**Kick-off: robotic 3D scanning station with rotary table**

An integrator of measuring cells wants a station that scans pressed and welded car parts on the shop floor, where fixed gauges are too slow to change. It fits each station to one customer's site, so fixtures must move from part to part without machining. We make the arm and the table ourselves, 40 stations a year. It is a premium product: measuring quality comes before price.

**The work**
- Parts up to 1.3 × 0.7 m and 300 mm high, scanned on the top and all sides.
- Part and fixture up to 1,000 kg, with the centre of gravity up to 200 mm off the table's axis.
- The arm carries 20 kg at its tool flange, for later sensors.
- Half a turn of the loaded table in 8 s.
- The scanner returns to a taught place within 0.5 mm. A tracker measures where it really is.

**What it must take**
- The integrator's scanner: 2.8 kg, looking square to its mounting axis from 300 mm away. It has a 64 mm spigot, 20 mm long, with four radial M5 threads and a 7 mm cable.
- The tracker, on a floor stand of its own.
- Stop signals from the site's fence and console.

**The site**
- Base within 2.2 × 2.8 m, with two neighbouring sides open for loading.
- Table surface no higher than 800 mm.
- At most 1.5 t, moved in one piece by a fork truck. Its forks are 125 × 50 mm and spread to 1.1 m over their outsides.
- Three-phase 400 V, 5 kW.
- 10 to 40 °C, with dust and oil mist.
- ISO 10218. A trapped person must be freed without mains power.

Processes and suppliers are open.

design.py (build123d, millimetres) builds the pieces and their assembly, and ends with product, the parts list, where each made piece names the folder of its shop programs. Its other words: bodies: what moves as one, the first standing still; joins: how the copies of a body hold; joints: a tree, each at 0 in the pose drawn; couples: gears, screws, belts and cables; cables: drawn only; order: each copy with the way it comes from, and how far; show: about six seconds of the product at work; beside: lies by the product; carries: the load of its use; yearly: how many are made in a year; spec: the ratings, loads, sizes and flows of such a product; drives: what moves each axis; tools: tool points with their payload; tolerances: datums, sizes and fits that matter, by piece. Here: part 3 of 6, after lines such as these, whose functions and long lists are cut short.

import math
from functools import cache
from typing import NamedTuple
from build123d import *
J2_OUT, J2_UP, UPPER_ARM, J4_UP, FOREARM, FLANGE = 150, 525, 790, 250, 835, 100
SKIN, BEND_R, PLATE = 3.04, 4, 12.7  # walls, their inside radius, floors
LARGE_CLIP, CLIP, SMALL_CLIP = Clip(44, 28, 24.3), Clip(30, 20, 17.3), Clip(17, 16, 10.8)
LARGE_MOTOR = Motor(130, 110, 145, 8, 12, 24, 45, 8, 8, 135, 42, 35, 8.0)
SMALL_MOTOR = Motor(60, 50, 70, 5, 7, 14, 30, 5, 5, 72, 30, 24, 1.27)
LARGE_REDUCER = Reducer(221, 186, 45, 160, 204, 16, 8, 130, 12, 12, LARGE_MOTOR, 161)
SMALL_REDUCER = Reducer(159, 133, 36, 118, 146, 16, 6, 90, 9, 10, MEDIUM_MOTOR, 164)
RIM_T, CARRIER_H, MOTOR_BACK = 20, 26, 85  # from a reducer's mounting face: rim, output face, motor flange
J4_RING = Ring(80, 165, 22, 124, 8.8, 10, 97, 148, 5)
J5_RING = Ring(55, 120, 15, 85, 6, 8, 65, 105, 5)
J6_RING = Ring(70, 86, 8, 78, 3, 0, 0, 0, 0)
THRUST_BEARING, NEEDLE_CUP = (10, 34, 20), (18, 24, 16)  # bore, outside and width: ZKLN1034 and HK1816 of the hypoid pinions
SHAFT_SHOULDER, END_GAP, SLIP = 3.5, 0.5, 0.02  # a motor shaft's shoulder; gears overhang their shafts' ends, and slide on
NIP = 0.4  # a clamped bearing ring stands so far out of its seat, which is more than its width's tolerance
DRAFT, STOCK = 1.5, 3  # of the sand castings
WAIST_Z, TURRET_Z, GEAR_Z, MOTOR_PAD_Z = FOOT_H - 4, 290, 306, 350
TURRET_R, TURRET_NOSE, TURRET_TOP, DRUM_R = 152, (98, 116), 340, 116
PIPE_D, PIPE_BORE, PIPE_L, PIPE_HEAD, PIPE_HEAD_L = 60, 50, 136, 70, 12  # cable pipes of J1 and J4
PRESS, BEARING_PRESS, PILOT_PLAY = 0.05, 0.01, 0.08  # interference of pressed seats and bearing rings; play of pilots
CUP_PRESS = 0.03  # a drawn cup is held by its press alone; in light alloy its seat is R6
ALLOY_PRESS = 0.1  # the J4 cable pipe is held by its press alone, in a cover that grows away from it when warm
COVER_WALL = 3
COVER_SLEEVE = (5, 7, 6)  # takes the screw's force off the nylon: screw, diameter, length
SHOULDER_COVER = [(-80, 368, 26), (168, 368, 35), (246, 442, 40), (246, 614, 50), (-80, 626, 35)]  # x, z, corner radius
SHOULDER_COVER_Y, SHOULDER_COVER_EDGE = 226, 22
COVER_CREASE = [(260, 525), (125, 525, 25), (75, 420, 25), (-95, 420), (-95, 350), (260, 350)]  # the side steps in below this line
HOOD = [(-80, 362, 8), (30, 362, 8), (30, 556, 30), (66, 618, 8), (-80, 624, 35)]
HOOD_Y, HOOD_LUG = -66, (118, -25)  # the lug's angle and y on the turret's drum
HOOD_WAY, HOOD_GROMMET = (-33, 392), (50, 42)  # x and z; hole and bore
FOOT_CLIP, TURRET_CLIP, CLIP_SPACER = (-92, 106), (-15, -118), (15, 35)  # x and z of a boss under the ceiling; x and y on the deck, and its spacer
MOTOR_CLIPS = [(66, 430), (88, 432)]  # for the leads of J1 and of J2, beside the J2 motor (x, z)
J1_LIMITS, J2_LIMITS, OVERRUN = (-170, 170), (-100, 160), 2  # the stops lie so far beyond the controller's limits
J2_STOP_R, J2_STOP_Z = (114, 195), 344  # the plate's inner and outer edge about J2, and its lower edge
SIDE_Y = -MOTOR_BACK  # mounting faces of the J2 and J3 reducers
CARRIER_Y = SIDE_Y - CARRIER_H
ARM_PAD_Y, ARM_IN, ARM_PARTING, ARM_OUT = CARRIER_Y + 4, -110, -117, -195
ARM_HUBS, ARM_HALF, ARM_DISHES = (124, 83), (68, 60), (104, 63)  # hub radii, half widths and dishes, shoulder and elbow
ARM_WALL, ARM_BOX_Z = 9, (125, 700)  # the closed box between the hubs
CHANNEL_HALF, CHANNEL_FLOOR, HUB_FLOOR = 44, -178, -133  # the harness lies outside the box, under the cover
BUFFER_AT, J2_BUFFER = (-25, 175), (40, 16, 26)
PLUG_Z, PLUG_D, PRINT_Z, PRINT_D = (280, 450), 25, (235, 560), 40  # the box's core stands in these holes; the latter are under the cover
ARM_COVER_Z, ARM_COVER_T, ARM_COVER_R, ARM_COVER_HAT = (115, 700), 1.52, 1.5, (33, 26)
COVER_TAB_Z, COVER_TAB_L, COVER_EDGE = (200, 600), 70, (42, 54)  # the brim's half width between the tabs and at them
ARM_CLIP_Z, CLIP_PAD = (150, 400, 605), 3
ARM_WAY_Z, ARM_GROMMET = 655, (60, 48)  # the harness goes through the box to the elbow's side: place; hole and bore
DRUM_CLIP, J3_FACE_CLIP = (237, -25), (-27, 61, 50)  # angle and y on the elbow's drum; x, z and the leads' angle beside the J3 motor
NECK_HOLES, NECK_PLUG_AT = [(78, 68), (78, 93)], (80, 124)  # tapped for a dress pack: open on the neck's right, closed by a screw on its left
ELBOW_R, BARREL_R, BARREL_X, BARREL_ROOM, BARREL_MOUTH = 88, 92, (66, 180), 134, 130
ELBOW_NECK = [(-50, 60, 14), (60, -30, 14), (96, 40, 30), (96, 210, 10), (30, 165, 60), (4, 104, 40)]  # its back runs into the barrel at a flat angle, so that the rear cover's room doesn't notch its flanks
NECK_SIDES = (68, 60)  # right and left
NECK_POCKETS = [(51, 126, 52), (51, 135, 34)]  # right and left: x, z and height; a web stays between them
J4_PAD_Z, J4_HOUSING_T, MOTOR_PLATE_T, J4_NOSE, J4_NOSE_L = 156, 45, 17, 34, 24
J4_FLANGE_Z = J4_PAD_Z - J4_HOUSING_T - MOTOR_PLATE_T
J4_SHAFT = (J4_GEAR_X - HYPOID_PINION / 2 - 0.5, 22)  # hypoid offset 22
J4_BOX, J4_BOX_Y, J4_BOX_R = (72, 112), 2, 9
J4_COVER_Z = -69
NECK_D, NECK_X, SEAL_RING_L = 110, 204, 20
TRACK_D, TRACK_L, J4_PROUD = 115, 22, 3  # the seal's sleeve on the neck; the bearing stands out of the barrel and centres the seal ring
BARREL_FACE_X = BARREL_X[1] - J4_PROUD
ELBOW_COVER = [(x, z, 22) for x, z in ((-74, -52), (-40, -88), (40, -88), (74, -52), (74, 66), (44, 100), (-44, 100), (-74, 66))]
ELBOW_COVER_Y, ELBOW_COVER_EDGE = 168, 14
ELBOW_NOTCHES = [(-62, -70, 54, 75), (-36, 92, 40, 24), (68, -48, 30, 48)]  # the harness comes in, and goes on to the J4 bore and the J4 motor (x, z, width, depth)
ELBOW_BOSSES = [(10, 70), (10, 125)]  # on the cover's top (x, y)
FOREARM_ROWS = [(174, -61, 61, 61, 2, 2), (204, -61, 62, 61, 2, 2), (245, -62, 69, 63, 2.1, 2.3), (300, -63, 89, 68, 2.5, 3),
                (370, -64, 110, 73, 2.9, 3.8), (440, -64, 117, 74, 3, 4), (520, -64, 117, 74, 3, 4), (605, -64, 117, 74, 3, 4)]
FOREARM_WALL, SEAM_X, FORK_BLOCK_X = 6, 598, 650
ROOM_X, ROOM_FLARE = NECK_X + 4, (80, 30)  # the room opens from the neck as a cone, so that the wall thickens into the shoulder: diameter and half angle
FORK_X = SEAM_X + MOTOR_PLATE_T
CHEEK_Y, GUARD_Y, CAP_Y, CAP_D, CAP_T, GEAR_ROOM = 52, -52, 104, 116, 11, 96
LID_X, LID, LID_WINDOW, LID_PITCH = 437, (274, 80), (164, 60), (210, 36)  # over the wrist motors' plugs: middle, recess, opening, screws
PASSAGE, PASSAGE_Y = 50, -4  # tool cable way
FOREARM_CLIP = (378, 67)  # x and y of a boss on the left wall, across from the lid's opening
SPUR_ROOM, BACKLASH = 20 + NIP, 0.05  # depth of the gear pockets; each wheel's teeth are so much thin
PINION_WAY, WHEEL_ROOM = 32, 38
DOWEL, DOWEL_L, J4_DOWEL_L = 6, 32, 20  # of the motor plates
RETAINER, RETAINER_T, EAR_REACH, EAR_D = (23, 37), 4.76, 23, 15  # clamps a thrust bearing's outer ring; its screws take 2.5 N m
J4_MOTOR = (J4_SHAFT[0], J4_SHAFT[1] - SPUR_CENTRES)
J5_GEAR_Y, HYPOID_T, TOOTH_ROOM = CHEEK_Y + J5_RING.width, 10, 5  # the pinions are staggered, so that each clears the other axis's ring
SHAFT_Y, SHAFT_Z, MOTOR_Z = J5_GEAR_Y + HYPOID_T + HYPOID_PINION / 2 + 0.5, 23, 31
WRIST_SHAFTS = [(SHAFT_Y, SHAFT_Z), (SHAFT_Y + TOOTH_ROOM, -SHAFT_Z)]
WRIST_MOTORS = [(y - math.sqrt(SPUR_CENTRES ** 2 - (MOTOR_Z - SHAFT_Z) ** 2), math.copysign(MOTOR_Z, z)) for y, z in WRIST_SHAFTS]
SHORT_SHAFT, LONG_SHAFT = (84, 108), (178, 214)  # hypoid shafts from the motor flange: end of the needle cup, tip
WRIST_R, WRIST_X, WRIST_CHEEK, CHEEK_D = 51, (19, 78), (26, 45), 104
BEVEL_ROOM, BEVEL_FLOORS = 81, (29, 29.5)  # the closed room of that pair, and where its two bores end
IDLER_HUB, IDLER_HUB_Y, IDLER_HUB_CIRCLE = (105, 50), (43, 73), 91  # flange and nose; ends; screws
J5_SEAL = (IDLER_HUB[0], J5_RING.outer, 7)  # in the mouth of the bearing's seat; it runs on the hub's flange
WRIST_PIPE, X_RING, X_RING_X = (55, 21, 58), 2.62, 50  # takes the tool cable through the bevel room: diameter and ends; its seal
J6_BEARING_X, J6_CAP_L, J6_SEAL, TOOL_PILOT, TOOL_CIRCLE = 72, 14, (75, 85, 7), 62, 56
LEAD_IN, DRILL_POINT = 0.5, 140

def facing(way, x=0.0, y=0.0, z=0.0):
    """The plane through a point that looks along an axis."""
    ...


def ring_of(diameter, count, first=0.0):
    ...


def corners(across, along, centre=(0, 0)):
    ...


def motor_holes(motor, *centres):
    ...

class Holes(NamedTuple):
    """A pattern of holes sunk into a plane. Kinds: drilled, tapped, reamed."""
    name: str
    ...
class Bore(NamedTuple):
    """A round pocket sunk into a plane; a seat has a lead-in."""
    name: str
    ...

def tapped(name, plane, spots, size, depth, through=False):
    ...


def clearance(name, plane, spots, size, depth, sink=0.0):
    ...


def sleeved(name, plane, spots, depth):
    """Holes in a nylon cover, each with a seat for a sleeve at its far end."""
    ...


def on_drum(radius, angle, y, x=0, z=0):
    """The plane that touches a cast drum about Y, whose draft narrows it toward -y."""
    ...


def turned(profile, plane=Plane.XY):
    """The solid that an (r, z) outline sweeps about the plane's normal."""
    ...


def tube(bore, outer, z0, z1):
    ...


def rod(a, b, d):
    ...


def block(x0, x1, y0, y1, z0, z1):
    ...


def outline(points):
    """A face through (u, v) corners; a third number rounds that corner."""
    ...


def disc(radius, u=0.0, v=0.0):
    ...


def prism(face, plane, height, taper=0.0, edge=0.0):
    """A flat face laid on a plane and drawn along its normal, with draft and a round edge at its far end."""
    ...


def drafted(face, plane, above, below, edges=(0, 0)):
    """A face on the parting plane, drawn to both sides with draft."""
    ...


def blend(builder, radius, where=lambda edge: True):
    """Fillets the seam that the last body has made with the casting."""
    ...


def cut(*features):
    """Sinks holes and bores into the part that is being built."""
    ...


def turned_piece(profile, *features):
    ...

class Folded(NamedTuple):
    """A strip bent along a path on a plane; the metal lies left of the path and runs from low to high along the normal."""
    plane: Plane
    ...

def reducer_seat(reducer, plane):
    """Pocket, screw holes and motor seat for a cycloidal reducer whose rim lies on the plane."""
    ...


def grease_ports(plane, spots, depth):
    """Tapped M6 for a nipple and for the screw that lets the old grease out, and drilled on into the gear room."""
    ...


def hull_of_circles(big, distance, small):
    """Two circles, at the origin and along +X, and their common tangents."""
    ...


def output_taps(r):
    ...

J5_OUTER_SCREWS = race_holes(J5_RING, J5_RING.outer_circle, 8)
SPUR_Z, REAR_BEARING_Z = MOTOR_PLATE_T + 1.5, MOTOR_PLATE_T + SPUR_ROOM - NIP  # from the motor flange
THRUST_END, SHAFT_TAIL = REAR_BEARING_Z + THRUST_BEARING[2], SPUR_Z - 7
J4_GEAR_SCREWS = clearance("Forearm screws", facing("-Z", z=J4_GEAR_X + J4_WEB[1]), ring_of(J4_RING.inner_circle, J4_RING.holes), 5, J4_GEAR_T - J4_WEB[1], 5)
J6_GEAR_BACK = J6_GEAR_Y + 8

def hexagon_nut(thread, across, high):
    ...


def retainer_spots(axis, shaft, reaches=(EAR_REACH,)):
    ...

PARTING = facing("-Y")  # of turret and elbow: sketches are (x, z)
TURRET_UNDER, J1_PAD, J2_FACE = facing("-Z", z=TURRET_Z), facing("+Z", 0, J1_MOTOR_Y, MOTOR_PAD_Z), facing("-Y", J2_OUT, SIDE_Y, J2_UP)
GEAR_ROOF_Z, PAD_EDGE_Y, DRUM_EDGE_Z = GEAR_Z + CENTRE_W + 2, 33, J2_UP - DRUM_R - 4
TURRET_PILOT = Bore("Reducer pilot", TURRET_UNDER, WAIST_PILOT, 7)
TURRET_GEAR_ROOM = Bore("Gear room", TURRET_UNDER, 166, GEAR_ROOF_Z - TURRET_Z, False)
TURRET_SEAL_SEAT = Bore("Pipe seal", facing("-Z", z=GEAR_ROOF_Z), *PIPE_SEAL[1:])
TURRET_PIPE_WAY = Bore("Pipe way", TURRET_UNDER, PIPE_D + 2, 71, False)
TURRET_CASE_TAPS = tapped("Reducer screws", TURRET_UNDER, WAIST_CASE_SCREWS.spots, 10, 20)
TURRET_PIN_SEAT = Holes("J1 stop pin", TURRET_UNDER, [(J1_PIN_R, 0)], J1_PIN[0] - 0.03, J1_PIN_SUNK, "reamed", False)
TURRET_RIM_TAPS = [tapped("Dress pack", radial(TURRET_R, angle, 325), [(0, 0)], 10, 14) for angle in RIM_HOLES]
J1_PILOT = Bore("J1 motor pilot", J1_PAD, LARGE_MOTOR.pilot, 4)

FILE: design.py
J1_PINION_ROOM = Bore("Pinion room", J1_PAD, 58, LARGE_MOTOR.shaft_l + 9, False)
J1_MOTOR_TAPS = tapped("J1 motor screws", J1_PAD, motor_holes(LARGE_MOTOR), 8, 16)
J2_POCKET, J2_RIM_TAPS, J2_PILOT, J2_WAY, J2_MOTOR_TAPS = reducer_seat(LARGE_REDUCER, J2_FACE)
SHOULDER_COVER_SPOTS = [(82, 0), (0, 82), (0, -78)]
SHOULDER_COVER_TAPS = tapped("Cover screws", J2_PILOT.plane, SHOULDER_COVER_SPOTS, 5, 9)
J2_GREASE = grease_ports(J2_PILOT.plane, [(-80, 0), (78, 35)], MOTOR_BACK - J2_POCKET.depth)
TURRET_STOP_TAPS = tapped("J2 stop", J2_FACE, [(-75, -115), (-75, -155), (-30, -160), (15, -160)], 10, 20)
J2_STOP_SCREWS = clearance("Turret screws", J2_FACE.offset(PLATE), TURRET_STOP_TAPS.spots, 10, PLATE)
UPRIGHT = [(50, 320), (176, 320), (196, 400, 100), (236, 470), (62, 500)]
STOP_PAD = [(60, J2_STOP_Z + 2, 12), (181, J2_STOP_Z + 2, 12), (181, 470), (60, 470)]
UPRIGHT_POCKET = [(x, z, 11) for x, z in corners(78, 26, (129, 391))]  # behind the J2 stop
MOTOR_BOSS = [(-73, 298, 26), (73, 298, 26), (73, MOTOR_PAD_Z + 9, 18), (-73, MOTOR_PAD_Z + 9, 18)]
BOSS_Y = (-48, 172)
HOOD_FACE = facing("-Y", y=BOSS_Y[0])
HOOD_TAPS = tapped("Hood screws", HOOD_FACE, [(-52, 349), (-35, 349)], 5, 9)
HOOD_LUG_TAP = tapped("Hood screw", on_drum(DRUM_R, *HOOD_LUG, J2_OUT, J2_UP), [(0, 0)], 5, 9)
BOSS_TOP = Plane(origin=(0, 0, MOTOR_BOSS[2][1]), x_dir=(1, 0, 0), z_dir=(0, math.tan(math.radians(DRAFT)), 1))
J1_GREASE = grease_ports(BOSS_TOP, [(-48, 20), (48, 20)], MOTOR_BOSS[2][1] - GEAR_ROOF_Z + 1)
TURRET_DECK = Plane(origin=(0, 0, TURRET_TOP), x_dir=(1, 0, 0), z_dir=(0, -math.tan(math.radians(DRAFT)), 1))
TURRET_CLIP_TAP = tapped("Harness clip", TURRET_DECK, [TURRET_CLIP], 5, 15)
MOTOR_CLIP_TAPS = tapped("Motor lead clips", facing("+Y"), [(x, -z) for x, z in MOTOR_CLIPS], 5, 9)


@cache
def turret_casting():
    """As it leaves the sand, parted through J1 and square to J2."""
    with BuildPart() as casting:
        add(prism(hull_of_circles(TURRET_R, *TURRET_NOSE), facing("-Z", z=TURRET_TOP + 6), TURRET_TOP - TURRET_Z + 16, edge=45))
        add(drafted(outline([(-170, TURRET_Z - 6), (230, TURRET_Z - 6), (230, TURRET_TOP), (-170, TURRET_TOP)]), PARTING, 160, 160), mode=Mode.INTERSECT)
        fillet(casting.edges().filter_by(lambda edge: edge.center().Z > TURRET_TOP - 6 and abs(edge.center().Y) > 1), 10)
        add(drafted(outline(MOTOR_BOSS), PARTING, -BOSS_Y[0], BOSS_Y[1], (3, 12)))
        blend(casting, 4)
        add(drafted(outline(UPRIGHT), PARTING, 78, STOCK, (12, 0)))
        blend(casting, 3)
        add(drafted(disc(DRUM_R, J2_OUT, J2_UP), PARTING, STOCK - SIDE_Y, STOCK))
        blend(casting, 6)
        add(prism(outline(STOP_PAD), PARTING, STOCK - SIDE_Y, DRAFT))
        add(prism(outline(flipped(UPRIGHT_POCKET)), facing("+Y", y=SIDE_Y - STOCK), 62, 2, 5), mode=Mode.SUBTRACT)
        add(prism(disc(J2_POCKET.d / 2 - STOCK), facing("+Y", J2_OUT, SIDE_Y - STOCK, J2_UP), J2_POCKET.depth, 2, 3), mode=Mode.SUBTRACT)
    return casting.part


def turret_core():
    """The gear room and the pipe's way, with a print at each end."""
    room, way = TURRET_GEAR_ROOM.d / 2 - STOCK, TURRET_PIPE_WAY.d / 2 - STOCK
    with BuildPart() as core:
        with BuildSketch(Plane.XZ):
            add(outline([(0, 245), (room, 245), (room, GEAR_ROOF_Z - STOCK, 6), (way, GEAR_ROOF_Z - STOCK, 4), (way, 395), (0, 395)]))
        revolve(axis=Axis.Z)
    return core.part


def make_turret():
    with BuildPart() as turret:
        add(turret_casting())
        add(block(-200, 300, -200, 200, TURRET_Z, 700), mode=Mode.INTERSECT)
        add(block(-100, 100, PAD_EDGE_Y, 200, MOTOR_PAD_Z, 400), mode=Mode.SUBTRACT)
        add(block(0, 300, 0, 10, DRUM_EDGE_Z, 700), mode=Mode.SUBTRACT)
        add(block(0, 300, -100, SIDE_Y, J2_STOP_Z - 1, 700), mode=Mode.SUBTRACT)
        cut(TURRET_PILOT, TURRET_GEAR_ROOM, TURRET_SEAL_SEAT, TURRET_PIPE_WAY, TURRET_CASE_TAPS, J1_PILOT, J1_PINION_ROOM, J1_MOTOR_TAPS)
        cut(J2_POCKET, J2_RIM_TAPS, J2_PILOT, J2_WAY, J2_MOTOR_TAPS, SHOULDER_COVER_TAPS, *J1_GREASE, *J2_GREASE, HOOD_TAPS, HOOD_LUG_TAP)
        cut(TURRET_PIN_SEAT, TURRET_STOP_TAPS, *TURRET_RIM_TAPS, TURRET_CLIP_TAP, MOTOR_CLIP_TAPS)
    return turret.part

def make_j2_stop():
    """A sector under the reducer; the arm's buffer meets its two radial edges."""
    (inner, outer), lead = J2_STOP_R, math.degrees(math.atan2(*BUFFER_AT))
    touch = OVERRUN + math.degrees(math.asin(J2_BUFFER[0] / 2 / math.hypot(*BUFFER_AT)))
    start, end = J2_LIMITS[1] + lead + touch, 360 + J2_LIMITS[0] + lead - touch
    with BuildPart() as stop:
        with BuildSketch(J2_FACE):
            Circle(outer)
            Circle(inner, mode=Mode.SUBTRACT)
            add(outline([(0, 0), *[ring_of(4 * outer, 1, 90 - angle)[0] for angle in (start, end)]]), mode=Mode.INTERSECT)
            with Locations((0, J2_STOP_Z - J2_UP)):
                Rectangle(4 * outer, outer, align=(Align.CENTER, Align.MAX), mode=Mode.SUBTRACT)
        extrude(amount=PLATE)
        cut(J2_STOP_SCREWS)
    return stop.part


def shell_cover(face, plane, depth, edge, tunnels=()):
    """A cup over a face on the plane, closed at depth with a round edge; its screws sit at the foot of tunnels."""
    with BuildPart() as cover:
        add(skin := prism(face, plane, depth, edge=edge))
        offset(amount=-COVER_WALL, openings=cover.faces().sort_by(Axis(plane.origin, plane.z_dir))[0])
        for spot in tunnels:
            add(skin & prism(disc(COVER_SLEEVE[0] + COVER_WALL, *spot), plane, depth - 1))
        if tunnels:
            cut(tunnel_screws(plane, depth, tunnels))
    return cover.part


def tunnel_screws(plane, depth, spots):
    return sleeved("Cover screws", plane.offset(depth), spots, depth)


def flipped(points):
    """An (x, z) outline as a plane that looks along +Y shows it."""
    return [(p[0], -p[1], *p[2:]) for p in points]


SHOULDER_TUNNELS = [(J2_OUT + u, v - J2_UP) for u, v in SHOULDER_COVER_SPOTS]


def make_shoulder_cover():
    with BuildPart() as cover:
        add(shell_cover(outline(flipped(SHOULDER_COVER)), facing("+Y"), SHOULDER_COVER_Y, SHOULDER_COVER_EDGE, SHOULDER_TUNNELS))
        add(block(-68, 68, -1, 171, 360, 382), mode=Mode.SUBTRACT)  # passes the J1 motor
        add(block(40, 230, -1, STOCK + 2, 360, DRUM_EDGE_Z + 16), mode=Mode.SUBTRACT)  # clears the upright
        add(prism(outline(flipped(COVER_CREASE)), facing("+Y", y=SHOULDER_COVER_Y - 1), 2), mode=Mode.SUBTRACT)
    return cover.part


LUG_THICK = COVER_SLEEVE[2]
HOOD_SCREWS = [sleeved("Hood screws", taps.plane.offset(LUG_THICK), taps.spots, LUG_THICK) for taps in (HOOD_TAPS, HOOD_LUG_TAP)]
HOOD_HOLE = Holes("Harness way", facing("-Y", y=HOOD_Y - 0.5), [HOOD_WAY], HOOD_GROMMET[0], COVER_WALL)


def make_harness_hood():
    with BuildPart() as hood:
        add(shell_cover(outline(HOOD), facing("-Y", y=-0.5), -HOOD_Y, 5))
        add(block(-40, 26, -40, 0, 355, 370), mode=Mode.SUBTRACT)  # over the cable pipe
        add(block(-61, -26, BOSS_Y[0] - LUG_THICK, BOSS_Y[0], 342, 364))
        add(prism(outline([(-9, -12, 6), (44, -12), (44, 12), (-9, 12, 6)]), HOOD_LUG_TAP.plane, LUG_THICK))
        cut(*HOOD_SCREWS, HOOD_HOLE)
    return hood.part


# ================================================================ upper arm
ARM_ENDS = ((LARGE_REDUCER, 0), (SMALL_REDUCER, UPPER_ARM))
ARM_GATE_Z = 1 - ARM_HUBS[0]  # a flat where the gate is milled off
ARM_PADS = (93, 71)  # radii of the machined rings round the pilots
ARM_PILOTS = [Bore("Reducer pilot", facing("+Y", 0, ARM_PAD_Y, z), r.carrier, ARM_PAD_Y - CARRIER_Y) for r, z in ARM_ENDS]
ARM_SCREWS = [clearance("Output screws", facing("-Y", 0, HUB_FLOOR, z), output_taps(r).spots, r.out_screw, CARRIER_Y - HUB_FLOOR, 2) for r, z in ARM_ENDS]
ARM_FACE = facing("+Y", y=ARM_IN)
ARM_PLUG_HOLES = Holes("Core prints", ARM_FACE, [(0, -z) for z in PLUG_Z], PLUG_D, ARM_WALL)
ARM_CLAMP_HOLES = Holes("Clamping screws", ARM_FACE, ARM_PLUG_HOLES.spots, 8, ARM_IN - CHANNEL_FLOOR)  # they end under the cover
ARM_BUFFER_TAP = tapped("Buffer", ARM_FACE, flipped([BUFFER_AT]), J2_BUFFER[1], 27)
ARM_EYE_TAP = tapped("Transport bracket", ARM_FACE, flipped([(32, 180)]), 12, ARM_WALL, True)
ARM_WAYS = [Bore("Harness way", facing(side, 0, y, ARM_WAY_Z), ARM_GROMMET[0], ARM_WALL, False) for side, y in (("+Y", ARM_IN), ("-Y", CHANNEL_FLOOR))]
ARM_CLIP_TAPS = tapped("Harness clips", facing("-Y", y=CHANNEL_FLOOR - CLIP_PAD), [(CLIP.reach, z) for z in ARM_CLIP_Z], 5, 7.5)
ARM_COVER_SPOTS = [(side * (CHANNEL_HALF + 2), z) for side in (-1, 1) for z in COVER_TAB_Z]
ARM_COVER_TAPS = tapped("Cover screws", facing("-Y", y=ARM_OUT), ARM_COVER_SPOTS, 5, 11)
HAT_HALF, HAT_Y = ARM_COVER_HAT[0], ARM_OUT - ARM_COVER_HAT[1]
ARM_COVER = Folded(Plane.XY, [(COVER_EDGE[1], ARM_OUT), (HAT_HALF, ARM_OUT), (HAT_HALF, HAT_Y), (-HAT_HALF, HAT_Y), (-HAT_HALF, ARM_OUT), (-COVER_EDGE[1], ARM_OUT)], ARM_COVER_T, ARM_COVER_R, *ARM_COVER_Z)
ARM_COVER_SCREWS = clearance("Cover screws", facing("-Y", y=ARM_OUT - ARM_COVER_T), ARM_COVER_SPOTS, 5, ARM_COVER_T)
ARM_COVER_EYES = Holes("Sight holes", facing("-Y", y=HAT_Y - ARM_COVER_T), [(0, ARM_CLIP_Z[0]), (0, ARM_WAY_Z)], PLUG_D, ARM_COVER_T)


@cache
def upper_arm_casting():
    """As it leaves the sand, before the core hollows it: a beam with a shallow channel, between two dished hubs."""
    parting, outside, floor = facing("-Y", y=ARM_PARTING), facing("+Y", y=ARM_OUT), facing("-Y", y=HUB_FLOOR)
    with BuildSketch() as side:
        add(outline([(-ARM_HALF[0], 0), (ARM_HALF[0], 0), (ARM_HALF[1], UPPER_ARM), (-ARM_HALF[1], UPPER_ARM)]))
        Circle(ARM_HUBS[0])
        with Locations((0, UPPER_ARM)):
            Circle(ARM_HUBS[1])
        fillet(side.vertices().filter_by(lambda v: 50 < v.Y < 200), 220)
        fillet(side.vertices().filter_by(lambda v: UPPER_ARM - 100 < v.Y < UPPER_ARM - 20), 180)
    with BuildSketch() as channel:
        with Locations((0, -410)):
            RectangleRounded(2 * CHANNEL_HALF, 700, 20)
    with BuildPart() as casting:
        add(prism(side.sketch.face(), parting, ARM_PARTING - ARM_OUT, DRAFT))
        fillet(casting.faces().sort_by(Axis.Y)[0].edges(), 8)
        add(mirror(prism(side.sketch.face(), parting, ARM_IN - ARM_PARTING, 35), about=parting, mode=Mode.PRIVATE))
        add(prism(outline([(ARM_OUT, 680), (ARM_OUT + 42, 890), (ARM_OUT - 10, 890), (ARM_OUT - 10, 680)]), facing("+X", -100), 200), mode=Mode.SUBTRACT)
        add(prism(channel.sketch.face(), outside, CHANNEL_FLOOR - ARM_OUT, 2, 6), mode=Mode.SUBTRACT)
        for (reducer, z), pad, dish in zip(ARM_ENDS, ARM_PADS, ARM_DISHES):
            add(prism(disc(pad), facing("+Y", 0, ARM_IN, z), ARM_PAD_Y - ARM_IN + STOCK, 5))
            add(prism(disc(dish, 0, -z), outside, HUB_FLOOR - ARM_OUT, 3, 5), mode=Mode.SUBTRACT)
        with BuildSketch(floor):
            Circle(16)
            with PolarLocations(56, 3, 90):
                Rectangle(104, 12)
        extrude(amount=12, taper=3)
        blend(casting, 3)
        for x, z in [(0, 0), *ring_of(LARGE_REDUCER.out_circle, 3, 90)[1:], (0, UPPER_ARM)]:
            add(prism(disc(14, x, z), floor, 16, 3, 2))
        for x, z in ARM_COVER_SPOTS:
            add(prism(disc(10.5, x, z), facing("-Y", y=CHANNEL_FLOOR), CHANNEL_FLOOR - ARM_OUT, DRAFT))
        for x, z in ARM_CLIP_TAPS.spots:
            add(prism(disc(11, x, z), facing("-Y", y=CHANNEL_FLOOR), CLIP_PAD, 20))
    return casting.part


@cache
def upper_arm_core():
    """The room in the box, with two prints through each broad wall and a boss for the buffer's screw."""
    (low, high), inner = ARM_BOX_Z, facing("-Y", y=ARM_IN - ARM_WALL)
    half = [ARM_HALF[0] + (ARM_HALF[1] - ARM_HALF[0]) * z / UPPER_ARM - ARM_WALL for z in ARM_BOX_Z]
    deep = ARM_IN - CHANNEL_FLOOR - 2 * ARM_WALL
    with BuildPart() as core:
        add(prism(outline([(-half[0], low, 20), (half[0], low, 20), (half[1], high, 20), (-half[1], high, 20)]), inner, deep, DRAFT, 8))
        fillet(core.faces().sort_by(Axis.Y)[-1].edges(), 4)
        add(prism(disc(22, *BUFFER_AT), inner, 32, 8, 6), mode=Mode.SUBTRACT)
        for z in PLUG_Z:
            add(prism(disc(PLUG_D / 2 - 2, 0, -z), facing("+Y", y=ARM_IN - ARM_WALL), ARM_WALL + 25, DRAFT))
        for z in PRINT_Z:
            add(prism(disc(PRINT_D / 2, 0, z), inner.offset(deep), ARM_WALL + 35, DRAFT))
    return core.part


def make_upper_arm():
    with BuildPart() as arm:
        add(upper_arm_casting())
        add(upper_arm_core(), mode=Mode.SUBTRACT)
        add(block(-200, 200, -200, ARM_PAD_Y, ARM_GATE_Z, 1000), mode=Mode.INTERSECT)
        cut(*ARM_PILOTS, *ARM_SCREWS, ARM_PLUG_HOLES, ARM_CLAMP_HOLES, ARM_BUFFER_TAP, ARM_EYE_TAP, *ARM_WAYS, ARM_COVER_TAPS, ARM_CLIP_TAPS)
    return arm.part


def make_arm_cover():
    with BuildPart() as cover:
        add(ARM_COVER.solid())
        with BuildSketch(facing("-Y")):
            Rectangle(2 * COVER_EDGE[0], 2 * UPPER_ARM)
            with Locations(*[(0, z) for z in COVER_TAB_Z]):
                RectangleRounded(2 * COVER_EDGE[1], COVER_TAB_L, 4)
        extrude(amount=300, mode=Mode.INTERSECT)
        cut(ARM_COVER_SCREWS, ARM_COVER_EYES)
    return cover.part


# ================================================================ elbow
J3_FACE, BARREL_FRONT, BARREL_BACK = facing("-Y", y=SIDE_Y), facing("+X", BARREL_FACE_X, 0, J4_UP), facing("-X", BARREL_X[0], 0, J4_UP)
J3_POCKET, J3_RIM_TAPS, J3_PILOT, J3_WAY, J3_MOTOR_TAPS = reducer_seat(SMALL_REDUCER, J3_FACE)
ELBOW_TUNNELS = [(64, 0), (28, -68), (42, 64)]
ELBOW_COVER_TAPS = tapped("Cover screws", J3_PILOT.plane, ELBOW_TUNNELS, 5, 9)
J3_GREASE = grease_ports(J3_PILOT.plane, [(0, -60), (0, 60)], MOTOR_BACK - J3_POCKET.depth)
NECK_SIDE = facing("-Y", y=-NECK_SIDES[0])
DRUM_CLIP_TAP = tapped("Harness clip", on_drum(ELBOW_R, *DRUM_CLIP), [(0, 0)], 5, 9)
J3_FACE_CLIP_TAP = tapped("Wrist lead clip", J3_PILOT.plane, flipped([J3_FACE_CLIP[:2]]), 5, 9)
NECK_TAPS = tapped("Dress pack", NECK_SIDE, NECK_HOLES, 8, 14)
NECK_PLUG_TAP = tapped("Dress pack", facing("+Y", y=NECK_SIDES[1]), flipped([NECK_PLUG_AT]), 8, 14)
J3_EDGE_Z, J4_PAD_EDGE_X = 104, 99  # where the machined faces end
ELBOW_GATE_Z = 1 - ELBOW_R  # a flat where the gate is milled off
J4_SEAT = Bore("J4 bearing seat", BARREL_FRONT, J4_RING.outer, J4_RING.width - J4_PROUD)
J4_SEAT_TAPS = tapped("J4 bearing screws", BARREL_FRONT.offset(-J4_SEAT.depth), ring_of(J4_RING.outer_circle, J4_RING.holes, 18), 5, 12)
REAR_COVER_ROOM = Bore("Room for the rear cover", BARREL_BACK.offset(40), 158, 40, False)
BARREL_PILOT = Bore("Rear cover pilot", BARREL_BACK, BARREL_MOUTH, 18)
REAR_COVER_SPOTS = ring_of(BARREL_MOUTH + 11, 6)
BARREL_TAPS = tapped("Rear cover screws", BARREL_BACK, REAR_COVER_SPOTS, 4, 10)
J4_BOX_AT = (J4_SHAFT[0], J4_BOX_Y)
J4_BOX_SPOTS = corners(J4_BOX[0] - 16, J4_BOX[1] - 16, J4_BOX_AT)
J4_PAD = facing("-Z", z=J4_PAD_Z)
J4_NOSE_SEAT = Bore("J4 drive pilot", J4_PAD, J4_NOSE, 42, True, flipped([J4_SHAFT]))
J4_PAD_TAPS = tapped("J4 drive screws", J4_PAD, flipped(J4_BOX_SPOTS), 6, 13)


@cache
def barrel_core():
    r, mouth = BARREL_ROOM / 2, BARREL_MOUTH / 2 - STOCK
    return turned([(0, 20), (mouth, 20), (mouth, 78), (r, 84), (r, 226), (0, 226)], facing("+X", z=J4_UP))


@cache
def elbow_casting():
    """As it leaves the sand, before the core hollows the barrel."""
    back, front = BARREL_X[0], BARREL_FACE_X
    with BuildPart() as barrel:
        with BuildSketch(Plane.XY.offset(J4_UP)):
            add(outline([(back - 8, 0), (front + 8, 0), (front + 8, BARREL_R), (back + 30, BARREL_R, 60), (back - 8, 73)]))
        revolve(axis=Axis((0, 0, J4_UP), (1, 0, 0)))
        add(drafted(outline([(back - 5, 100), (front + 5, 100), (front + 5, 400), (back - 5, 400)]), PARTING, 100, 100), mode=Mode.INTERSECT)
        add(drafted(outline([(84, J4_PAD_Z - 4, 10), (front - 2, J4_PAD_Z - 4, 10), (front - 2, 225), (84, 225)]), PARTING, 64, 64, (6, 6)))
        blend(barrel, 4)
    with BuildPart() as casting:
        add(drafted(outline(ELBOW_NECK), PARTING, *NECK_SIDES, (8, 8)))
        add(prism(outline([(STOCK, -100), (80, -100), (80, J3_EDGE_Z + 7), (STOCK, J3_EDGE_Z + 4, 3)]), facing("+X", -100), 220), mode=Mode.SUBTRACT)  # room for the J3 cover
        add(drafted(disc(ELBOW_R), PARTING, STOCK - SIDE_Y, STOCK))
        blend(casting, 6)
        for (x, z, high), side in zip(NECK_POCKETS, (facing("+Y", y=-NECK_SIDES[0]), facing("-Y", y=NECK_SIDES[1]))):
            add(prism(outline([(u, v, 9) for u, v in corners(30, high)]), side.shift_origin((x, side.origin.Y, z)), abs(side.origin.Y) - 8, 2, 5), mode=Mode.SUBTRACT)
        add(barrel.part)
        add(prism(disc(J3_POCKET.d / 2 - STOCK), facing("+Y", y=SIDE_Y - STOCK), J3_POCKET.depth, 2, 3), mode=Mode.SUBTRACT)
    return casting.part


def make_elbow_housing():
    with BuildPart() as elbow:
        add(elbow_casting())
        add(barrel_core(), mode=Mode.SUBTRACT)
        add(block(-100, BARREL_FACE_X, -100, 100, ELBOW_GATE_Z, 400), mode=Mode.INTERSECT)
        add(block(J4_PAD_EDGE_X, 300, -100, 100, 100, J4_PAD_Z), mode=Mode.SUBTRACT)
        add(block(-100, 120, 0, 10, -100, J3_EDGE_Z), mode=Mode.SUBTRACT)
        add(block(-100, 120, -100, SIDE_Y, -100, J3_EDGE_Z), mode=Mode.SUBTRACT)
        cut(J3_POCKET, J3_RIM_TAPS, J3_PILOT, J3_WAY, J3_MOTOR_TAPS, ELBOW_COVER_TAPS, *J3_GREASE, DRUM_CLIP_TAP, J3_FACE_CLIP_TAP, NECK_TAPS, NECK_PLUG_TAP)
        cut(J4_SEAT, J4_SEAT_TAPS, REAR_COVER_ROOM, BARREL_PILOT, BARREL_TAPS, J4_NOSE_SEAT, J4_PAD_TAPS)
    return elbow.part


def make_elbow_cover():
    with BuildPart() as cover:
        add(shell_cover(outline(flipped(ELBOW_COVER)), facing("+Y"), ELBOW_COVER_Y, ELBOW_COVER_EDGE, ELBOW_TUNNELS))
        for x, z, width, depth in ELBOW_NOTCHES:
            add(rod((x, -1, z), (x, depth, z), width), mode=Mode.SUBTRACT)
        for x, y in ELBOW_BOSSES:
            add(prism(disc(11, x, y), Plane.XY.offset(max(z for _, z, _ in ELBOW_COVER) - 1), 8, 10, 2))
    return cover.part


def spur_rooms(plane, motors, shafts):
    """The pockets in which each pinion meets its wheel."""
    return [Bore("Wheel room", plane, WHEEL_ROOM, SPUR_ROOM, False, shafts), Bore("Pinion room", plane, PINION_WAY + 1, SPUR_ROOM, False, motors)]


def ear_rooms(plane, *stages):
    """Two plunges for each ear; the inner one opens its room into the wheel's."""
    return Bore("Ear room", plane, EAR_D + 1, SPUR_ROOM, False, flipped([spot for stage in stages for spot in retainer_spots(*stage, (EAR_REACH, EAR_REACH - 4))]))


def retainer_taps(plane, *stages):
    return tapped("Retainer screws", plane.offset(-SPUR_ROOM), flipped([spot for stage in stages for spot in retainer_spots(*stage)]), 5, 13)


def nut_rooms(plane, shafts):
    return Bore("Lock nut room", plane, 22, MOTOR_PLATE_T - SHAFT_TAIL + 1, False, shafts)


def pinion_bores(plane, shafts, journal, end):
    """From the floor of the wheel room: the thrust bearing's seat, a relief, the needle cup's seat and, where the metal goes on, the pinion's way."""
    (bore, cup, width), floor = NEEDLE_CUP, REAR_BEARING_Z + NIP
    bores = [Bore("Thrust bearing", plane, THRUST_BEARING[1], THRUST_BEARING[2] - NIP, True, shafts), Holes("Relief", plane, shafts, cup + 1, journal - width - floor, through=False)]
    seat, way = Holes("Needle cup", plane, shafts, cup - CUP_PRESS, end - floor, "reamed"), Holes("Pinion's way", plane, shafts, bore + 2, end - floor)
    return [*bores, seat] if end - journal < width else [*bores, seat._replace(depth=journal - floor, through=False), way]


def j4_box_outline():
    return outline([(x, y, J4_BOX_R) for x, y in corners(*J4_BOX, J4_BOX_AT)])


# The J4 drive is drawn from its motor's flange upward.
J4_JOINT, J4_TOP = facing("-Z", z=MOTOR_PLATE_T), MOTOR_PLATE_T + J4_HOUSING_T
J4_SHAFT_BORES = pinion_bores(J4_JOINT.offset(-SPUR_ROOM), flipped([J4_SHAFT]), SHORT_SHAFT[0], J4_TOP + J4_NOSE_L)
J4_EAR_ROOMS, J4_RETAINER_TAPS = (make(J4_JOINT, ("J4", J4_SHAFT)) for make in (ear_rooms, retainer_taps))
J4_FIXINGS = flipped(corners(28, J4_BOX[1] - 14, J4_BOX_AT))  # two screws and two dowels hold the motor at its centre distance
J4_HOUSING_TAPS = tapped("Motor plate screws", J4_JOINT, J4_FIXINGS[::2], 6, 12)
J4_HOUSING_DOWELS = Holes("Dowels", J4_JOINT, J4_FIXINGS[1::2], DOWEL + SLIP, 9, "reamed", False)
J4_PLATE_FIXINGS = clearance("Housing screws", facing("-Z"), J4_HOUSING_TAPS.spots, 6, MOTOR_PLATE_T, 6.5)
J4_PLATE_DOWELS = Holes("Dowels", facing("-Z"), J4_HOUSING_DOWELS.spots, DOWEL - 0.02, MOTOR_PLATE_T, "reamed")
J4_HOUSING_HOLES = clearance("Drive screws", J4_JOINT, flipped(J4_BOX_SPOTS), 6, J4_HOUSING_T)
J4_PLATE_SCREWS = clearance("Drive screws", facing("-Z"), flipped(J4_BOX_SPOTS), 6, MOTOR_PLATE_T, 6.5)
J4_PLATE_PILOT = Bore("Motor pilot", facing("-Z"), SMALL_MOTOR.pilot, 4, True, flipped([J4_MOTOR]))
J4_PLATE_WAY = Bore("Pinion way", facing("-Z"), PINION_WAY, MOTOR_PLATE_T, False, flipped([J4_MOTOR]))
J4_PLATE_RELIEF = nut_rooms(Plane.XY.offset(MOTOR_PLATE_T), [J4_SHAFT])
J4_PLATE_TAPS = tapped("Motor screws", facing("-Z"), flipped(motor_holes(SMALL_MOTOR, J4_MOTOR)), 5, 11)
J4_TUNNELS = flipped([(J4_SHAFT[0], J4_BOX_Y + side * (J4_BOX[1] / 2 - 7.5)) for side in (-1, 1)])
J4_COVER_TAPS = tapped("Cover screws", facing("-Z"), J4_TUNNELS, 5, 9)
J4_COVER_L = J4_FLANGE_Z - J4_COVER_Z


def make_j4_drive_housing():
    with BuildPart() as housing:
        add(prism(j4_box_outline(), Plane.XY.offset(MOTOR_PLATE_T), J4_HOUSING_T))
        add(turned([(0, 0), (J4_NOSE / 2 - 0.02, 0), (J4_NOSE / 2 - 0.02, J4_NOSE_L, LEAD_IN), (0, J4_NOSE_L)], facing("+Z", *J4_SHAFT, J4_TOP)))
        cut(*spur_rooms(J4_JOINT, flipped([J4_MOTOR]), flipped([J4_SHAFT])), J4_EAR_ROOMS, *J4_SHAFT_BORES, J4_RETAINER_TAPS, J4_HOUSING_HOLES, J4_HOUSING_TAPS, J4_HOUSING_DOWELS)
    return housing.part


def make_j4_motor_plate():
    with BuildPart() as plate:
        add(prism(j4_box_outline(), Plane.XY, MOTOR_PLATE_T))
        cut(J4_PLATE_SCREWS, J4_PLATE_PILOT, J4_PLATE_WAY, J4_PLATE_RELIEF, J4_PLATE_TAPS, J4_COVER_TAPS, J4_PLATE_FIXINGS, J4_PLATE_DOWELS)
    return plate.part


TOOL_PLUG_AT = (J4_SHAFT[0] + J4_BOX[0] / 2, -25, J4_COVER_Z + 26 - J4_FLANGE_Z)
J4_LEADS_AT = (J4_SHAFT[0] - J4_BOX[0] / 2, 20, J4_COVER_Z + 22 - J4_FLANGE_Z)


def make_j4_motor_cover():
    with BuildPart() as cover:
        add(shell_cover(outline([(x, -y, J4_BOX_R) for x, y in corners(*J4_BOX, J4_BOX_AT)]), facing("-Z"), J4_COVER_L, 6, J4_TUNNELS))
        cut(Holes("Motor leads", facing("-X", *J4_LEADS_AT), [(0, 0)], 34, COVER_WALL), Holes("Tool cable socket", facing("+X", *TOOL_PLUG_AT), [(0, 0)], 20.5, COVER_WALL))
    return cover.part


def make_tool_plug():
    """Angled plug and socket of the scanner's cable."""
    with BuildPart() as plug:
        add(turned([(0, -8), (10, -8, 1), (10, 0), (16, 0), (16, 46), (0, 46)]))
        add(turned([(0, -26), (20, -26, 5), (20, 22), (11, 40), (0, 40)], facing("+Y", z=56)))
    return plug.part


def make_tool_plug_nut():
    return hexagon_nut(20, 24, 4)


# Seal ring and rear cover are turned about Z, which lies along the forearm.
J4_SEAL = (TRACK_D, 135, 13)
SEAL_RING = [(J4_SEAL[1] / 2, BARREL_X[1], LEAD_IN), (J4_RING.outer / 2 + SLIP, BARREL_X[1]), (J4_RING.outer / 2 + SLIP, BARREL_FACE_X + NIP, LEAD_IN), (BARREL_R, BARREL_FACE_X + NIP, LEAD_IN),
             (BARREL_R, BARREL_X[1] + 6), (80, BARREL_X[1] + SEAL_RING_L), (TRACK_D / 2 + 2, BARREL_X[1] + SEAL_RING_L, LEAD_IN), (TRACK_D / 2 + 2, BARREL_X[1] + 15), (J4_SEAL[1] / 2, BARREL_X[1] + 15)]
SEAL_RING_SCREWS = clearance("Bearing screws", Plane.XY.offset(BARREL_X[1] + SEAL_RING_L), J4_SEAT_TAPS.spots, 5, SEAL_RING_L, 7)
REAR_PIPE_X, REAR_PIPE_SEAT = BARREL_X[0] - 5, PIPE_HEAD + PRESS - ALLOY_PRESS
REAR_COVER = [(PIPE_BORE / 2, BARREL_X[0] - 12, 2), (77, BARREL_X[0] - 12, 3), (77, BARREL_X[0]), ((BARREL_MOUTH - PILOT_PLAY) / 2, BARREL_X[0]), ((BARREL_MOUTH - PILOT_PLAY) / 2, REAR_PIPE_X + PIPE_HEAD_L, 1),
              (REAR_PIPE_SEAT / 2, REAR_PIPE_X + PIPE_HEAD_L, LEAD_IN), (REAR_PIPE_SEAT / 2, REAR_PIPE_X), (PIPE_BORE / 2, REAR_PIPE_X)]
REAR_COVER_SCREWS = clearance("Cover screws", facing("-Z", z=BARREL_X[0] - 12), REAR_COVER_SPOTS, 4, 12, 4.5)._replace(head=7.5)
J4_GREASE = tapped("Grease ports", facing("-Z", z=BARREL_X[0] - 12), [(0, -50), (0, 50)], 6, 19, True)


def make_seal_ring():
    return turned_piece(SEAL_RING, SEAL_RING_SCREWS)


def seal_sleeve_profile(grinding=0.0):
    bore, track, start = (NECK_D - PRESS) / 2 - grinding, TRACK_D / 2 + grinding, NECK_X - TRACK_L
    return [(bore, start), (track, start, 1.2 + grinding), (track, NECK_X), (bore, NECK_X, LEAD_IN + grinding)]


def make_seal_sleeve():
    return turned_piece(seal_sleeve_profile())


def make_rear_cover():
    return turned_piece(REAR_COVER, REAR_COVER_SCREWS, J4_GREASE)


# ================================================================ forearm
def half_section(x, y0, y1, half, right, left, side=1):
    """The upper or lower edge of the forearm at x: two quarter superellipses that lean in from the parting."""
    middle, wide, lean = (y0 + y1) / 2, (y1 - y0) / 2, half * math.tan(math.radians(DRAFT))
    points = []
    for k in range(17):
        c, s = math.cos(k * math.pi / 16), math.sin(k * math.pi / 16)
        power = left if c > 0 else right
        reach = (abs(c) ** power + abs(s) ** power) ** (-1 / power)
        points.append(Vector(x, middle + (wide - lean * s * reach) * c * reach, side * half * s * reach))
    ways = [Vector(0, -lean, way * side * half).normalized() * (half * math.pi / 16) for way in (1, -1)]
    return Edge.make_spline(points, ways, parameters=list(range(17)), scale=False)


def section(*row):
    return Wire([half_section(*row), half_section(*row, side=-1)])


def forearm_loft(wall=0.0):
    """The skin, or with a wall the room inside it."""
    return Solid.make_loft([section(x, y0 + wall, y1 - wall, half - wall, *full) for x, y0, y1, half, *full in FOREARM_ROWS])


FOREARM_END, FOREARM_NECK = facing("+X", SEAM_X), facing("-X", BARREL_X[1])
SEAM_SPOTS = [(y, side * z) for y, z in ((10, 62), (-34, 45)) for side in (1, -1)]
FORK_SPOTS = [(y, side * z) for y, z in ((-14, 59), (68, 63)) for side in (1, -1)]
DOWEL_SPOTS = [(-12, 42), (-12, -42)]
FOREARM_SEAT = Bore("Ring gear pilot and pipe seal", FOREARM_NECK, J4_RING.bore, 14)
FOREARM_NECK_TAPS = tapped("Ring gear screws", FOREARM_NECK, J4_GEAR_SCREWS.spots, 5, 16)
FOREARM_END_TAPS = tapped("Wrist unit screws", FOREARM_END, SEAM_SPOTS, 6, 15)
FOREARM_DOWELS = Holes("Dowels", FOREARM_END, DOWEL_SPOTS, DOWEL + SLIP, 9, "reamed", False)
LID_FACE = facing("-Y", LID_X, GUARD_Y)
LID_TAPS = tapped("Lid screws", LID_FACE, corners(*LID_PITCH), 5, FOREARM_WALL, True)
LID_SCREWS = sleeved("Lid screws", LID_FACE.offset(17), LID_TAPS.spots, 17)
FOREARM_CLIP_TAP = tapped("Wrist lead clip", facing("-Y", *FOREARM_CLIP), [(0, 0)], 5, 9)


@cache
def forearm_core():
    """The room for the wrist motors, with the openings at both ends."""
    with BuildPart() as core:
        add(forearm_loft(FOREARM_WALL))
        add(block(ROOM_X, SEAM_X - 22, -100, 150, -100, 100), mode=Mode.INTERSECT)
        fillet(core.faces().sort_by(Axis.X)[-1].edges(), 4)
        add(prism(disc(ROOM_FLARE[0] / 2), facing("+X", ROOM_X), SEAM_X - ROOM_X, -ROOM_FLARE[1]), mode=Mode.INTERSECT)
        add(block(LID_X - LID[0] / 2 - 10, SEAM_X, -100, GUARD_Y + FOREARM_WALL, -100, 100), mode=Mode.SUBTRACT)
        add(prism(disc(12), FOREARM_CLIP_TAP.plane.offset(-50), 50, 3, 2), mode=Mode.SUBTRACT)  # leaves the clip's boss
        add(rod((BARREL_X[1] - 50, 0, 0), (NECK_X + 20, 0, 0), PIPE_D + 6))
        with BuildSketch(facing("+X", SEAM_X - 24)):
            with Locations((WRIST_MOTORS[0][0] + TOOTH_ROOM / 2, 0)):
                RectangleRounded(SMALL_MOTOR.frame + TOOTH_ROOM + 3, 2 * MOTOR_Z + SMALL_MOTOR.frame + 3, 11)
            with Locations((PASSAGE_Y + 14, 0)):
                SlotOverall(PASSAGE + 32, PASSAGE + 4)
        extrude(amount=75)
    return core.part


@cache
def forearm_casting():
    with BuildPart() as casting:
        add(forearm_loft())
        add(drafted(outline([(BARREL_X[1] - 4, -100), (SEAM_X + 4, -100), (SEAM_X + 4, 150), (BARREL_X[1] - 4, 150)]), Plane.XY, 90, 90), mode=Mode.INTERSECT)
    return casting.part


def make_forearm():
    with BuildPart() as forearm:
        add(forearm_casting())
        add(forearm_core(), mode=Mode.SUBTRACT)
        add(turned([(0, BARREL_X[1]), (NECK_D / 2, BARREL_X[1], 1), (NECK_D / 2, NECK_X), (150, NECK_X), (150, SEAM_X), (0, SEAM_X)], facing("+X")), mode=Mode.INTERSECT)
        extrude(lid_outline(), amount=20, mode=Mode.SUBTRACT)
        extrude(lid_window(), amount=-FOREARM_WALL - 1, mode=Mode.SUBTRACT)
        cut(FOREARM_SEAT, FOREARM_NECK_TAPS, FOREARM_END_TAPS, FOREARM_DOWELS, LID_TAPS, FOREARM_CLIP_TAP)
    return forearm.part


def lid_outline(play=0.0):
    with BuildSketch(LID_FACE) as slot:
        SlotOverall(LID[0] - 2 * play, LID[1] - 2 * play)
    return slot.sketch.face()


def lid_window():
    with BuildSketch(LID_FACE) as window:
        RectangleRounded(*LID_WINDOW, 20)
    return window.sketch.face()


def make_forearm_lid():
    """Lies flush in the forearm's right side."""
    with BuildPart() as lid:
        extrude(lid_outline(0.5), amount=20)
        add(forearm_loft(), mode=Mode.INTERSECT)
        cut(LID_SCREWS)
    return lid.part


WRIST_ROW = FOREARM_ROWS[-1][1:]
PLATE_BACK, PLATE_FRONT, FORK_BACK = facing("-X", SEAM_X), facing("+X", FORK_X), facing("-X", FORK_X)
WRIST_PILOTS = Bore("Motor pilots", PLATE_BACK, SMALL_MOTOR.pilot, 4, True, flipped(WRIST_MOTORS))
WRIST_PINION_WAYS = Bore("Pinion ways", PLATE_BACK, PINION_WAY, MOTOR_PLATE_T, False, flipped(WRIST_MOTORS))
WRIST_PLATE_RELIEFS = nut_rooms(PLATE_FRONT, WRIST_SHAFTS)
WRIST_MOTOR_TAPS = tapped("Motor screws", PLATE_BACK, flipped(motor_holes(SMALL_MOTOR, *WRIST_MOTORS)), 5, 11)
PLATE_PASSAGE = Bore("Cable passage", PLATE_BACK, PASSAGE, MOTOR_PLATE_T, False, [(PASSAGE_Y, 0)])
FORK_SCREWS = clearance("Fork screws", PLATE_BACK, FORK_SPOTS, 6, MOTOR_PLATE_T, 6.5)
SEAM_SCREWS = clearance("Forearm screws", PLATE_FRONT, SEAM_SPOTS, 6, MOTOR_PLATE_T)
PLATE_DOWELS = Holes("Dowels", PLATE_BACK, DOWEL_SPOTS, DOWEL - 0.02, MOTOR_PLATE_T, "reamed")


def make_wrist_motor_plate():
    with BuildPart() as plate:
        extrude(Face(section(SEAM_X, *WRIST_ROW)), amount=MOTOR_PLATE_T, dir=(1, 0, 0))
        cut(WRIST_PILOTS, WRIST_PINION_WAYS, WRIST_PLATE_RELIEFS, WRIST_MOTOR_TAPS, PLATE_PASSAGE, FORK_SCREWS, SEAM_SCREWS, PLATE_DOWELS)
    return plate.part


@cache
def wrist_skin():
    """The forearm's section carried on to J5 and swung round it; fork and side cover are cut from this."""
    top = half_section(FOREARM, *WRIST_ROW)
    with BuildPart() as skin:
        extrude(Face(section(FOREARM, *WRIST_ROW)), amount=FOREARM - FORK_X + 8, dir=(-1, 0, 0))
        revolve(Face(Wire([top, Edge.make_line(top @ 1, top @ 0)])), axis=Axis((FOREARM, 0, 0), (0, 1, 0)), revolution_arc=180)
    return skin.part


COLLAR_Y = CHEEK_Y - J5_SEAL[2]
CHEEK_FACE, CAP_FACE, GUARD_FACE = facing("-Y", FOREARM, COLLAR_Y), facing("+Y", FOREARM, CAP_Y), facing("-Y", y=GUARD_Y)
CHEEK_BOSS = 65
SIDE_SEAM_R, SIDE_SEAM_FLOOR = 39, 5.5  # the round seam about J5
J5_SEAT = Bore("Seat of the J5 bearing and its seal", CHEEK_FACE, J5_RING.outer, J5_GEAR_Y - COLLAR_Y)

J5_SEAT_TAPS = tapped("J5 bearing screws", CHEEK_FACE.offset(-J5_SEAT.depth), J5_OUTER_SCREWS.spots, 5, 10)
CAP_RECESS = Bore("Cap recess", CAP_FACE.offset(14), CAP_D + 1, 14, False)
FORK_GEAR_ROOM = Bore("Gear room", CAP_FACE, GEAR_ROOM, CAP_Y - J5_GEAR_Y)
CAP_SPOTS = ring_of(GEAR_ROOM + 10, 6)
FORK_CAP_TAPS = tapped("Cap screws", CAP_FACE, CAP_SPOTS, 4, 10)
FORK_SPUR_ROOMS = spur_rooms(FORK_BACK, flipped(WRIST_MOTORS), flipped(WRIST_SHAFTS))
FORK_SHAFT_BORES = pinion_bores(FORK_BACK.offset(-SPUR_ROOM), flipped(WRIST_SHAFTS), LONG_SHAFT[0], LONG_SHAFT[1] - 8)
FORK_EAR_ROOMS, FORK_RETAINER_TAPS = (make(FORK_BACK, *zip(("J5", "J6"), WRIST_SHAFTS)) for make in (ear_rooms, retainer_taps))
FORK_PASSAGE = Bore("Cable passage", FORK_BACK, PASSAGE, FORK_BLOCK_X - FORK_X + 4, False, [(PASSAGE_Y, 0)])
FORK_TAPS = tapped("Motor plate screws", FORK_BACK, FORK_SPOTS, 6, 14)
FORK_ACCESS = Holes("Driver holes", FORK_BACK, SEAM_SPOTS, 11, FORK_BLOCK_X - FORK_X + 2)
FORK_DOWELS = Holes("Dowels", FORK_BACK, DOWEL_SPOTS, DOWEL + SLIP, 9, "reamed", False)
SIDE_COVER_SPOTS = corners(16, 44, ((FORK_X + FORK_BLOCK_X) / 2, 0))
FORK_COVER_TAPS = tapped("Side cover screws", GUARD_FACE, SIDE_COVER_SPOTS, 5, 9)
SIDE_COVER_SCREWS = sleeved("Side cover screws", GUARD_FACE.offset(17), SIDE_COVER_SPOTS, 17)


@cache
def fork_casting():
    """As it leaves the sand: a block across the forearm and one cheek, parted on the forearm's level middle plane."""
    plan = [(FORK_X - 4, GUARD_Y - 4), (FORK_BLOCK_X, GUARD_Y - 4), (FORK_BLOCK_X, CHEEK_Y + 2, 10), (940, CHEEK_Y + 2), (940, CAP_Y + 6), (FOREARM, CAP_Y + 6), (FOREARM - 30, 137), (FORK_X - 4, 137)]
    with BuildPart() as boss:
        add(rod((FOREARM, COLLAR_Y - 6, 0), (FOREARM, CHEEK_Y + 8, 0), 2 * CHEEK_BOSS))
        add(drafted(outline([(700, COLLAR_Y - 4), (940, COLLAR_Y - 4), (940, 100), (700, 100)]), Plane.XY, 90, 90), mode=Mode.INTERSECT)
    with BuildPart() as casting:
        add(wrist_skin())
        add(drafted(outline(plan), Plane.XY, 90, 90), mode=Mode.INTERSECT)
        add(boss.part)
    return casting.part


def fork_core():
    """The gear room, with a print at each end."""
    return rod((FOREARM, CHEEK_Y - 40, 0), (FOREARM, CAP_Y + 50, 0), GEAR_ROOM - 2 * STOCK)


def make_wrist_fork():
    with BuildPart() as fork:
        add(fork_casting())
        add(block(FORK_X, 1000, GUARD_Y, 150, -100, 100), mode=Mode.INTERSECT)
        add(block(700, 1000, 0, COLLAR_Y, -100, 100), mode=Mode.SUBTRACT)
        cut(*FORK_SPUR_ROOMS)
        cut(J5_SEAT, J5_SEAT_TAPS, CAP_RECESS, FORK_GEAR_ROOM, FORK_CAP_TAPS, FORK_PASSAGE, FORK_TAPS, FORK_ACCESS, FORK_DOWELS, FORK_COVER_TAPS)
        cut(*FORK_SHAFT_BORES, FORK_EAR_ROOMS, FORK_RETAINER_TAPS)
    return fork.part


def make_wrist_side_cover():
    """Closes the right side of the cable slot."""
    with BuildPart() as cover:
        add(wrist_skin())
        add(prism(outline([(FORK_X + 0.3, -80), (940, -80), (940, GUARD_Y), (725, GUARD_Y), (700, -22, 15), (FORK_BLOCK_X + 0.6, -22), (FORK_BLOCK_X + 0.6, GUARD_Y), (FORK_X + 0.3, GUARD_Y)]),
                  Plane.XY.offset(-90), 180), mode=Mode.INTERSECT)
        add(prism(hull_of_circles(96, 260, 44), facing("-Y", FOREARM - 260), 80), mode=Mode.INTERSECT)
        y0, y1, half, *full = WRIST_ROW
        extrude(Face(section(FORK_BLOCK_X + 5, y0 + 5, y1 - 5, half - 5, *full)), amount=80, dir=(1, 0, 0), mode=Mode.SUBTRACT)
        add(block(FORK_BLOCK_X, 700, GUARD_Y, 0, -50, 50), mode=Mode.SUBTRACT)
        add(turned(tube(2 * SIDE_SEAM_R - 1.5, 2 * SIDE_SEAM_R + 1.5, 0, 30), GUARD_FACE.shift_origin((FOREARM, GUARD_Y, 0)).offset(SIDE_SEAM_FLOOR)), mode=Mode.SUBTRACT)
        cut(SIDE_COVER_SCREWS)
    return cover.part


WRIST_CAP = [(0, J6_GEAR_BACK + 2), (45.5, J6_GEAR_BACK + 2), (45.5, CAP_Y - 2.5), ((GEAR_ROOM - PILOT_PLAY) / 2, CAP_Y - 2.5, LEAD_IN), ((GEAR_ROOM - PILOT_PLAY) / 2, CAP_Y), (CAP_D / 2, CAP_Y), (CAP_D / 2, CAP_Y + 5),
             (CAP_D / 2 - 10, CAP_Y + CAP_T), (0, CAP_Y + CAP_T)]
WRIST_CAP_SCREWS = clearance("Cap screws", Plane.XY.offset(CAP_Y + CAP_T), CAP_SPOTS, 4, CAP_T, 8)._replace(head=7.5)
WRIST_GREASE = tapped("Grease ports", WRIST_CAP_SCREWS.plane, [(0, -30), (0, 30)], 6, CAP_Y + CAP_T - J6_GEAR_BACK - 2, True)


def make_wrist_cap():
    return turned_piece(WRIST_CAP, WRIST_CAP_SCREWS, WRIST_GREASE)


# ================================================================ wrist
WRIST_FRONT, WRIST_BACK, WRIST_SIDE = facing("+X", WRIST_X[1]), facing("-X", WRIST_X[0]), facing("+Y", y=WRIST_CHEEK[1])
J6_SEAT = Bore("J6 bearing seat", WRIST_FRONT, J6_RING.outer, WRIST_X[1] - J6_BEARING_X)
J6_GEAR_ROOM = Bore("Gear room", WRIST_FRONT, BEVEL_ROOM, WRIST_X[1] - BEVEL_FLOORS[0], False)
WRIST_PIPE_SEAT = Bore("Pipe seat", facing("+X", BEVEL_FLOORS[0]), WRIST_PIPE[0] - PRESS, BEVEL_FLOORS[0] - WRIST_PIPE[1])
WRIST_PASSAGE = Bore("Cable passage", WRIST_BACK, PASSAGE, WRIST_PIPE[1] - WRIST_X[0], False)
J6_CAP_SPOTS = ring_of(2 * WRIST_R - 8, 8, 22.5)
WRIST_CAP_TAPS = tapped("Cap screws", WRIST_FRONT, J6_CAP_SPOTS, 3, 10)
WRIST_HUB_FACE = Bore("Face for the idler hub", WRIST_SIDE.offset(WRIST_R + 1 - WRIST_CHEEK[1]), 2 * CHEEK_BOSS + 4, WRIST_R + 1 - WRIST_CHEEK[1], False)
COLLAR_RELIEF = (IDLER_HUB[0] + 1, WRIST_HUB_FACE.d, -1, 0)  # clears the fork's collar and its seal
WRIST_BEVEL_ROOM = Bore("Bevel room", WRIST_SIDE, BEVEL_ROOM, WRIST_CHEEK[1] - BEVEL_FLOORS[1])
WRIST_HUB_TAPS = tapped("Idler hub screws", WRIST_SIDE, ring_of(IDLER_HUB_CIRCLE, 8)[1:], 5, 10.5)
BEVEL_GREASE = tapped("Grease ports", WRIST_BACK, [(-24, -24), (-24, 24)], 6, BEVEL_FLOORS[0] - WRIST_X[0], True)


@cache
def wrist_casting():
    """As it leaves the sand: a barrel for J6 on a cheek for J5."""
    (back, front), (inner, outer) = WRIST_X, WRIST_CHEEK
    plan = [(-60, inner - STOCK), (back - STOCK, inner - STOCK), (back - STOCK, -60), (front + STOCK, -60), (front + STOCK, 60), (-60, 60)]
    with BuildPart() as cheek:
        add(rod((0, inner - 6, 0), (0, outer + 6, 0), CHEEK_D))
        add(drafted(outline(corners(120, 2 * (outer + STOCK))), Plane.XY, 60, 60), mode=Mode.INTERSECT)
    with BuildPart() as casting:
        add(rod((back - 6, 0, 0), (front + 6, 0, 0), 2 * WRIST_R))
        add(cheek.part)
        add(drafted(outline(plan), Plane.XY, 60, 60), mode=Mode.INTERSECT)
    return casting.part
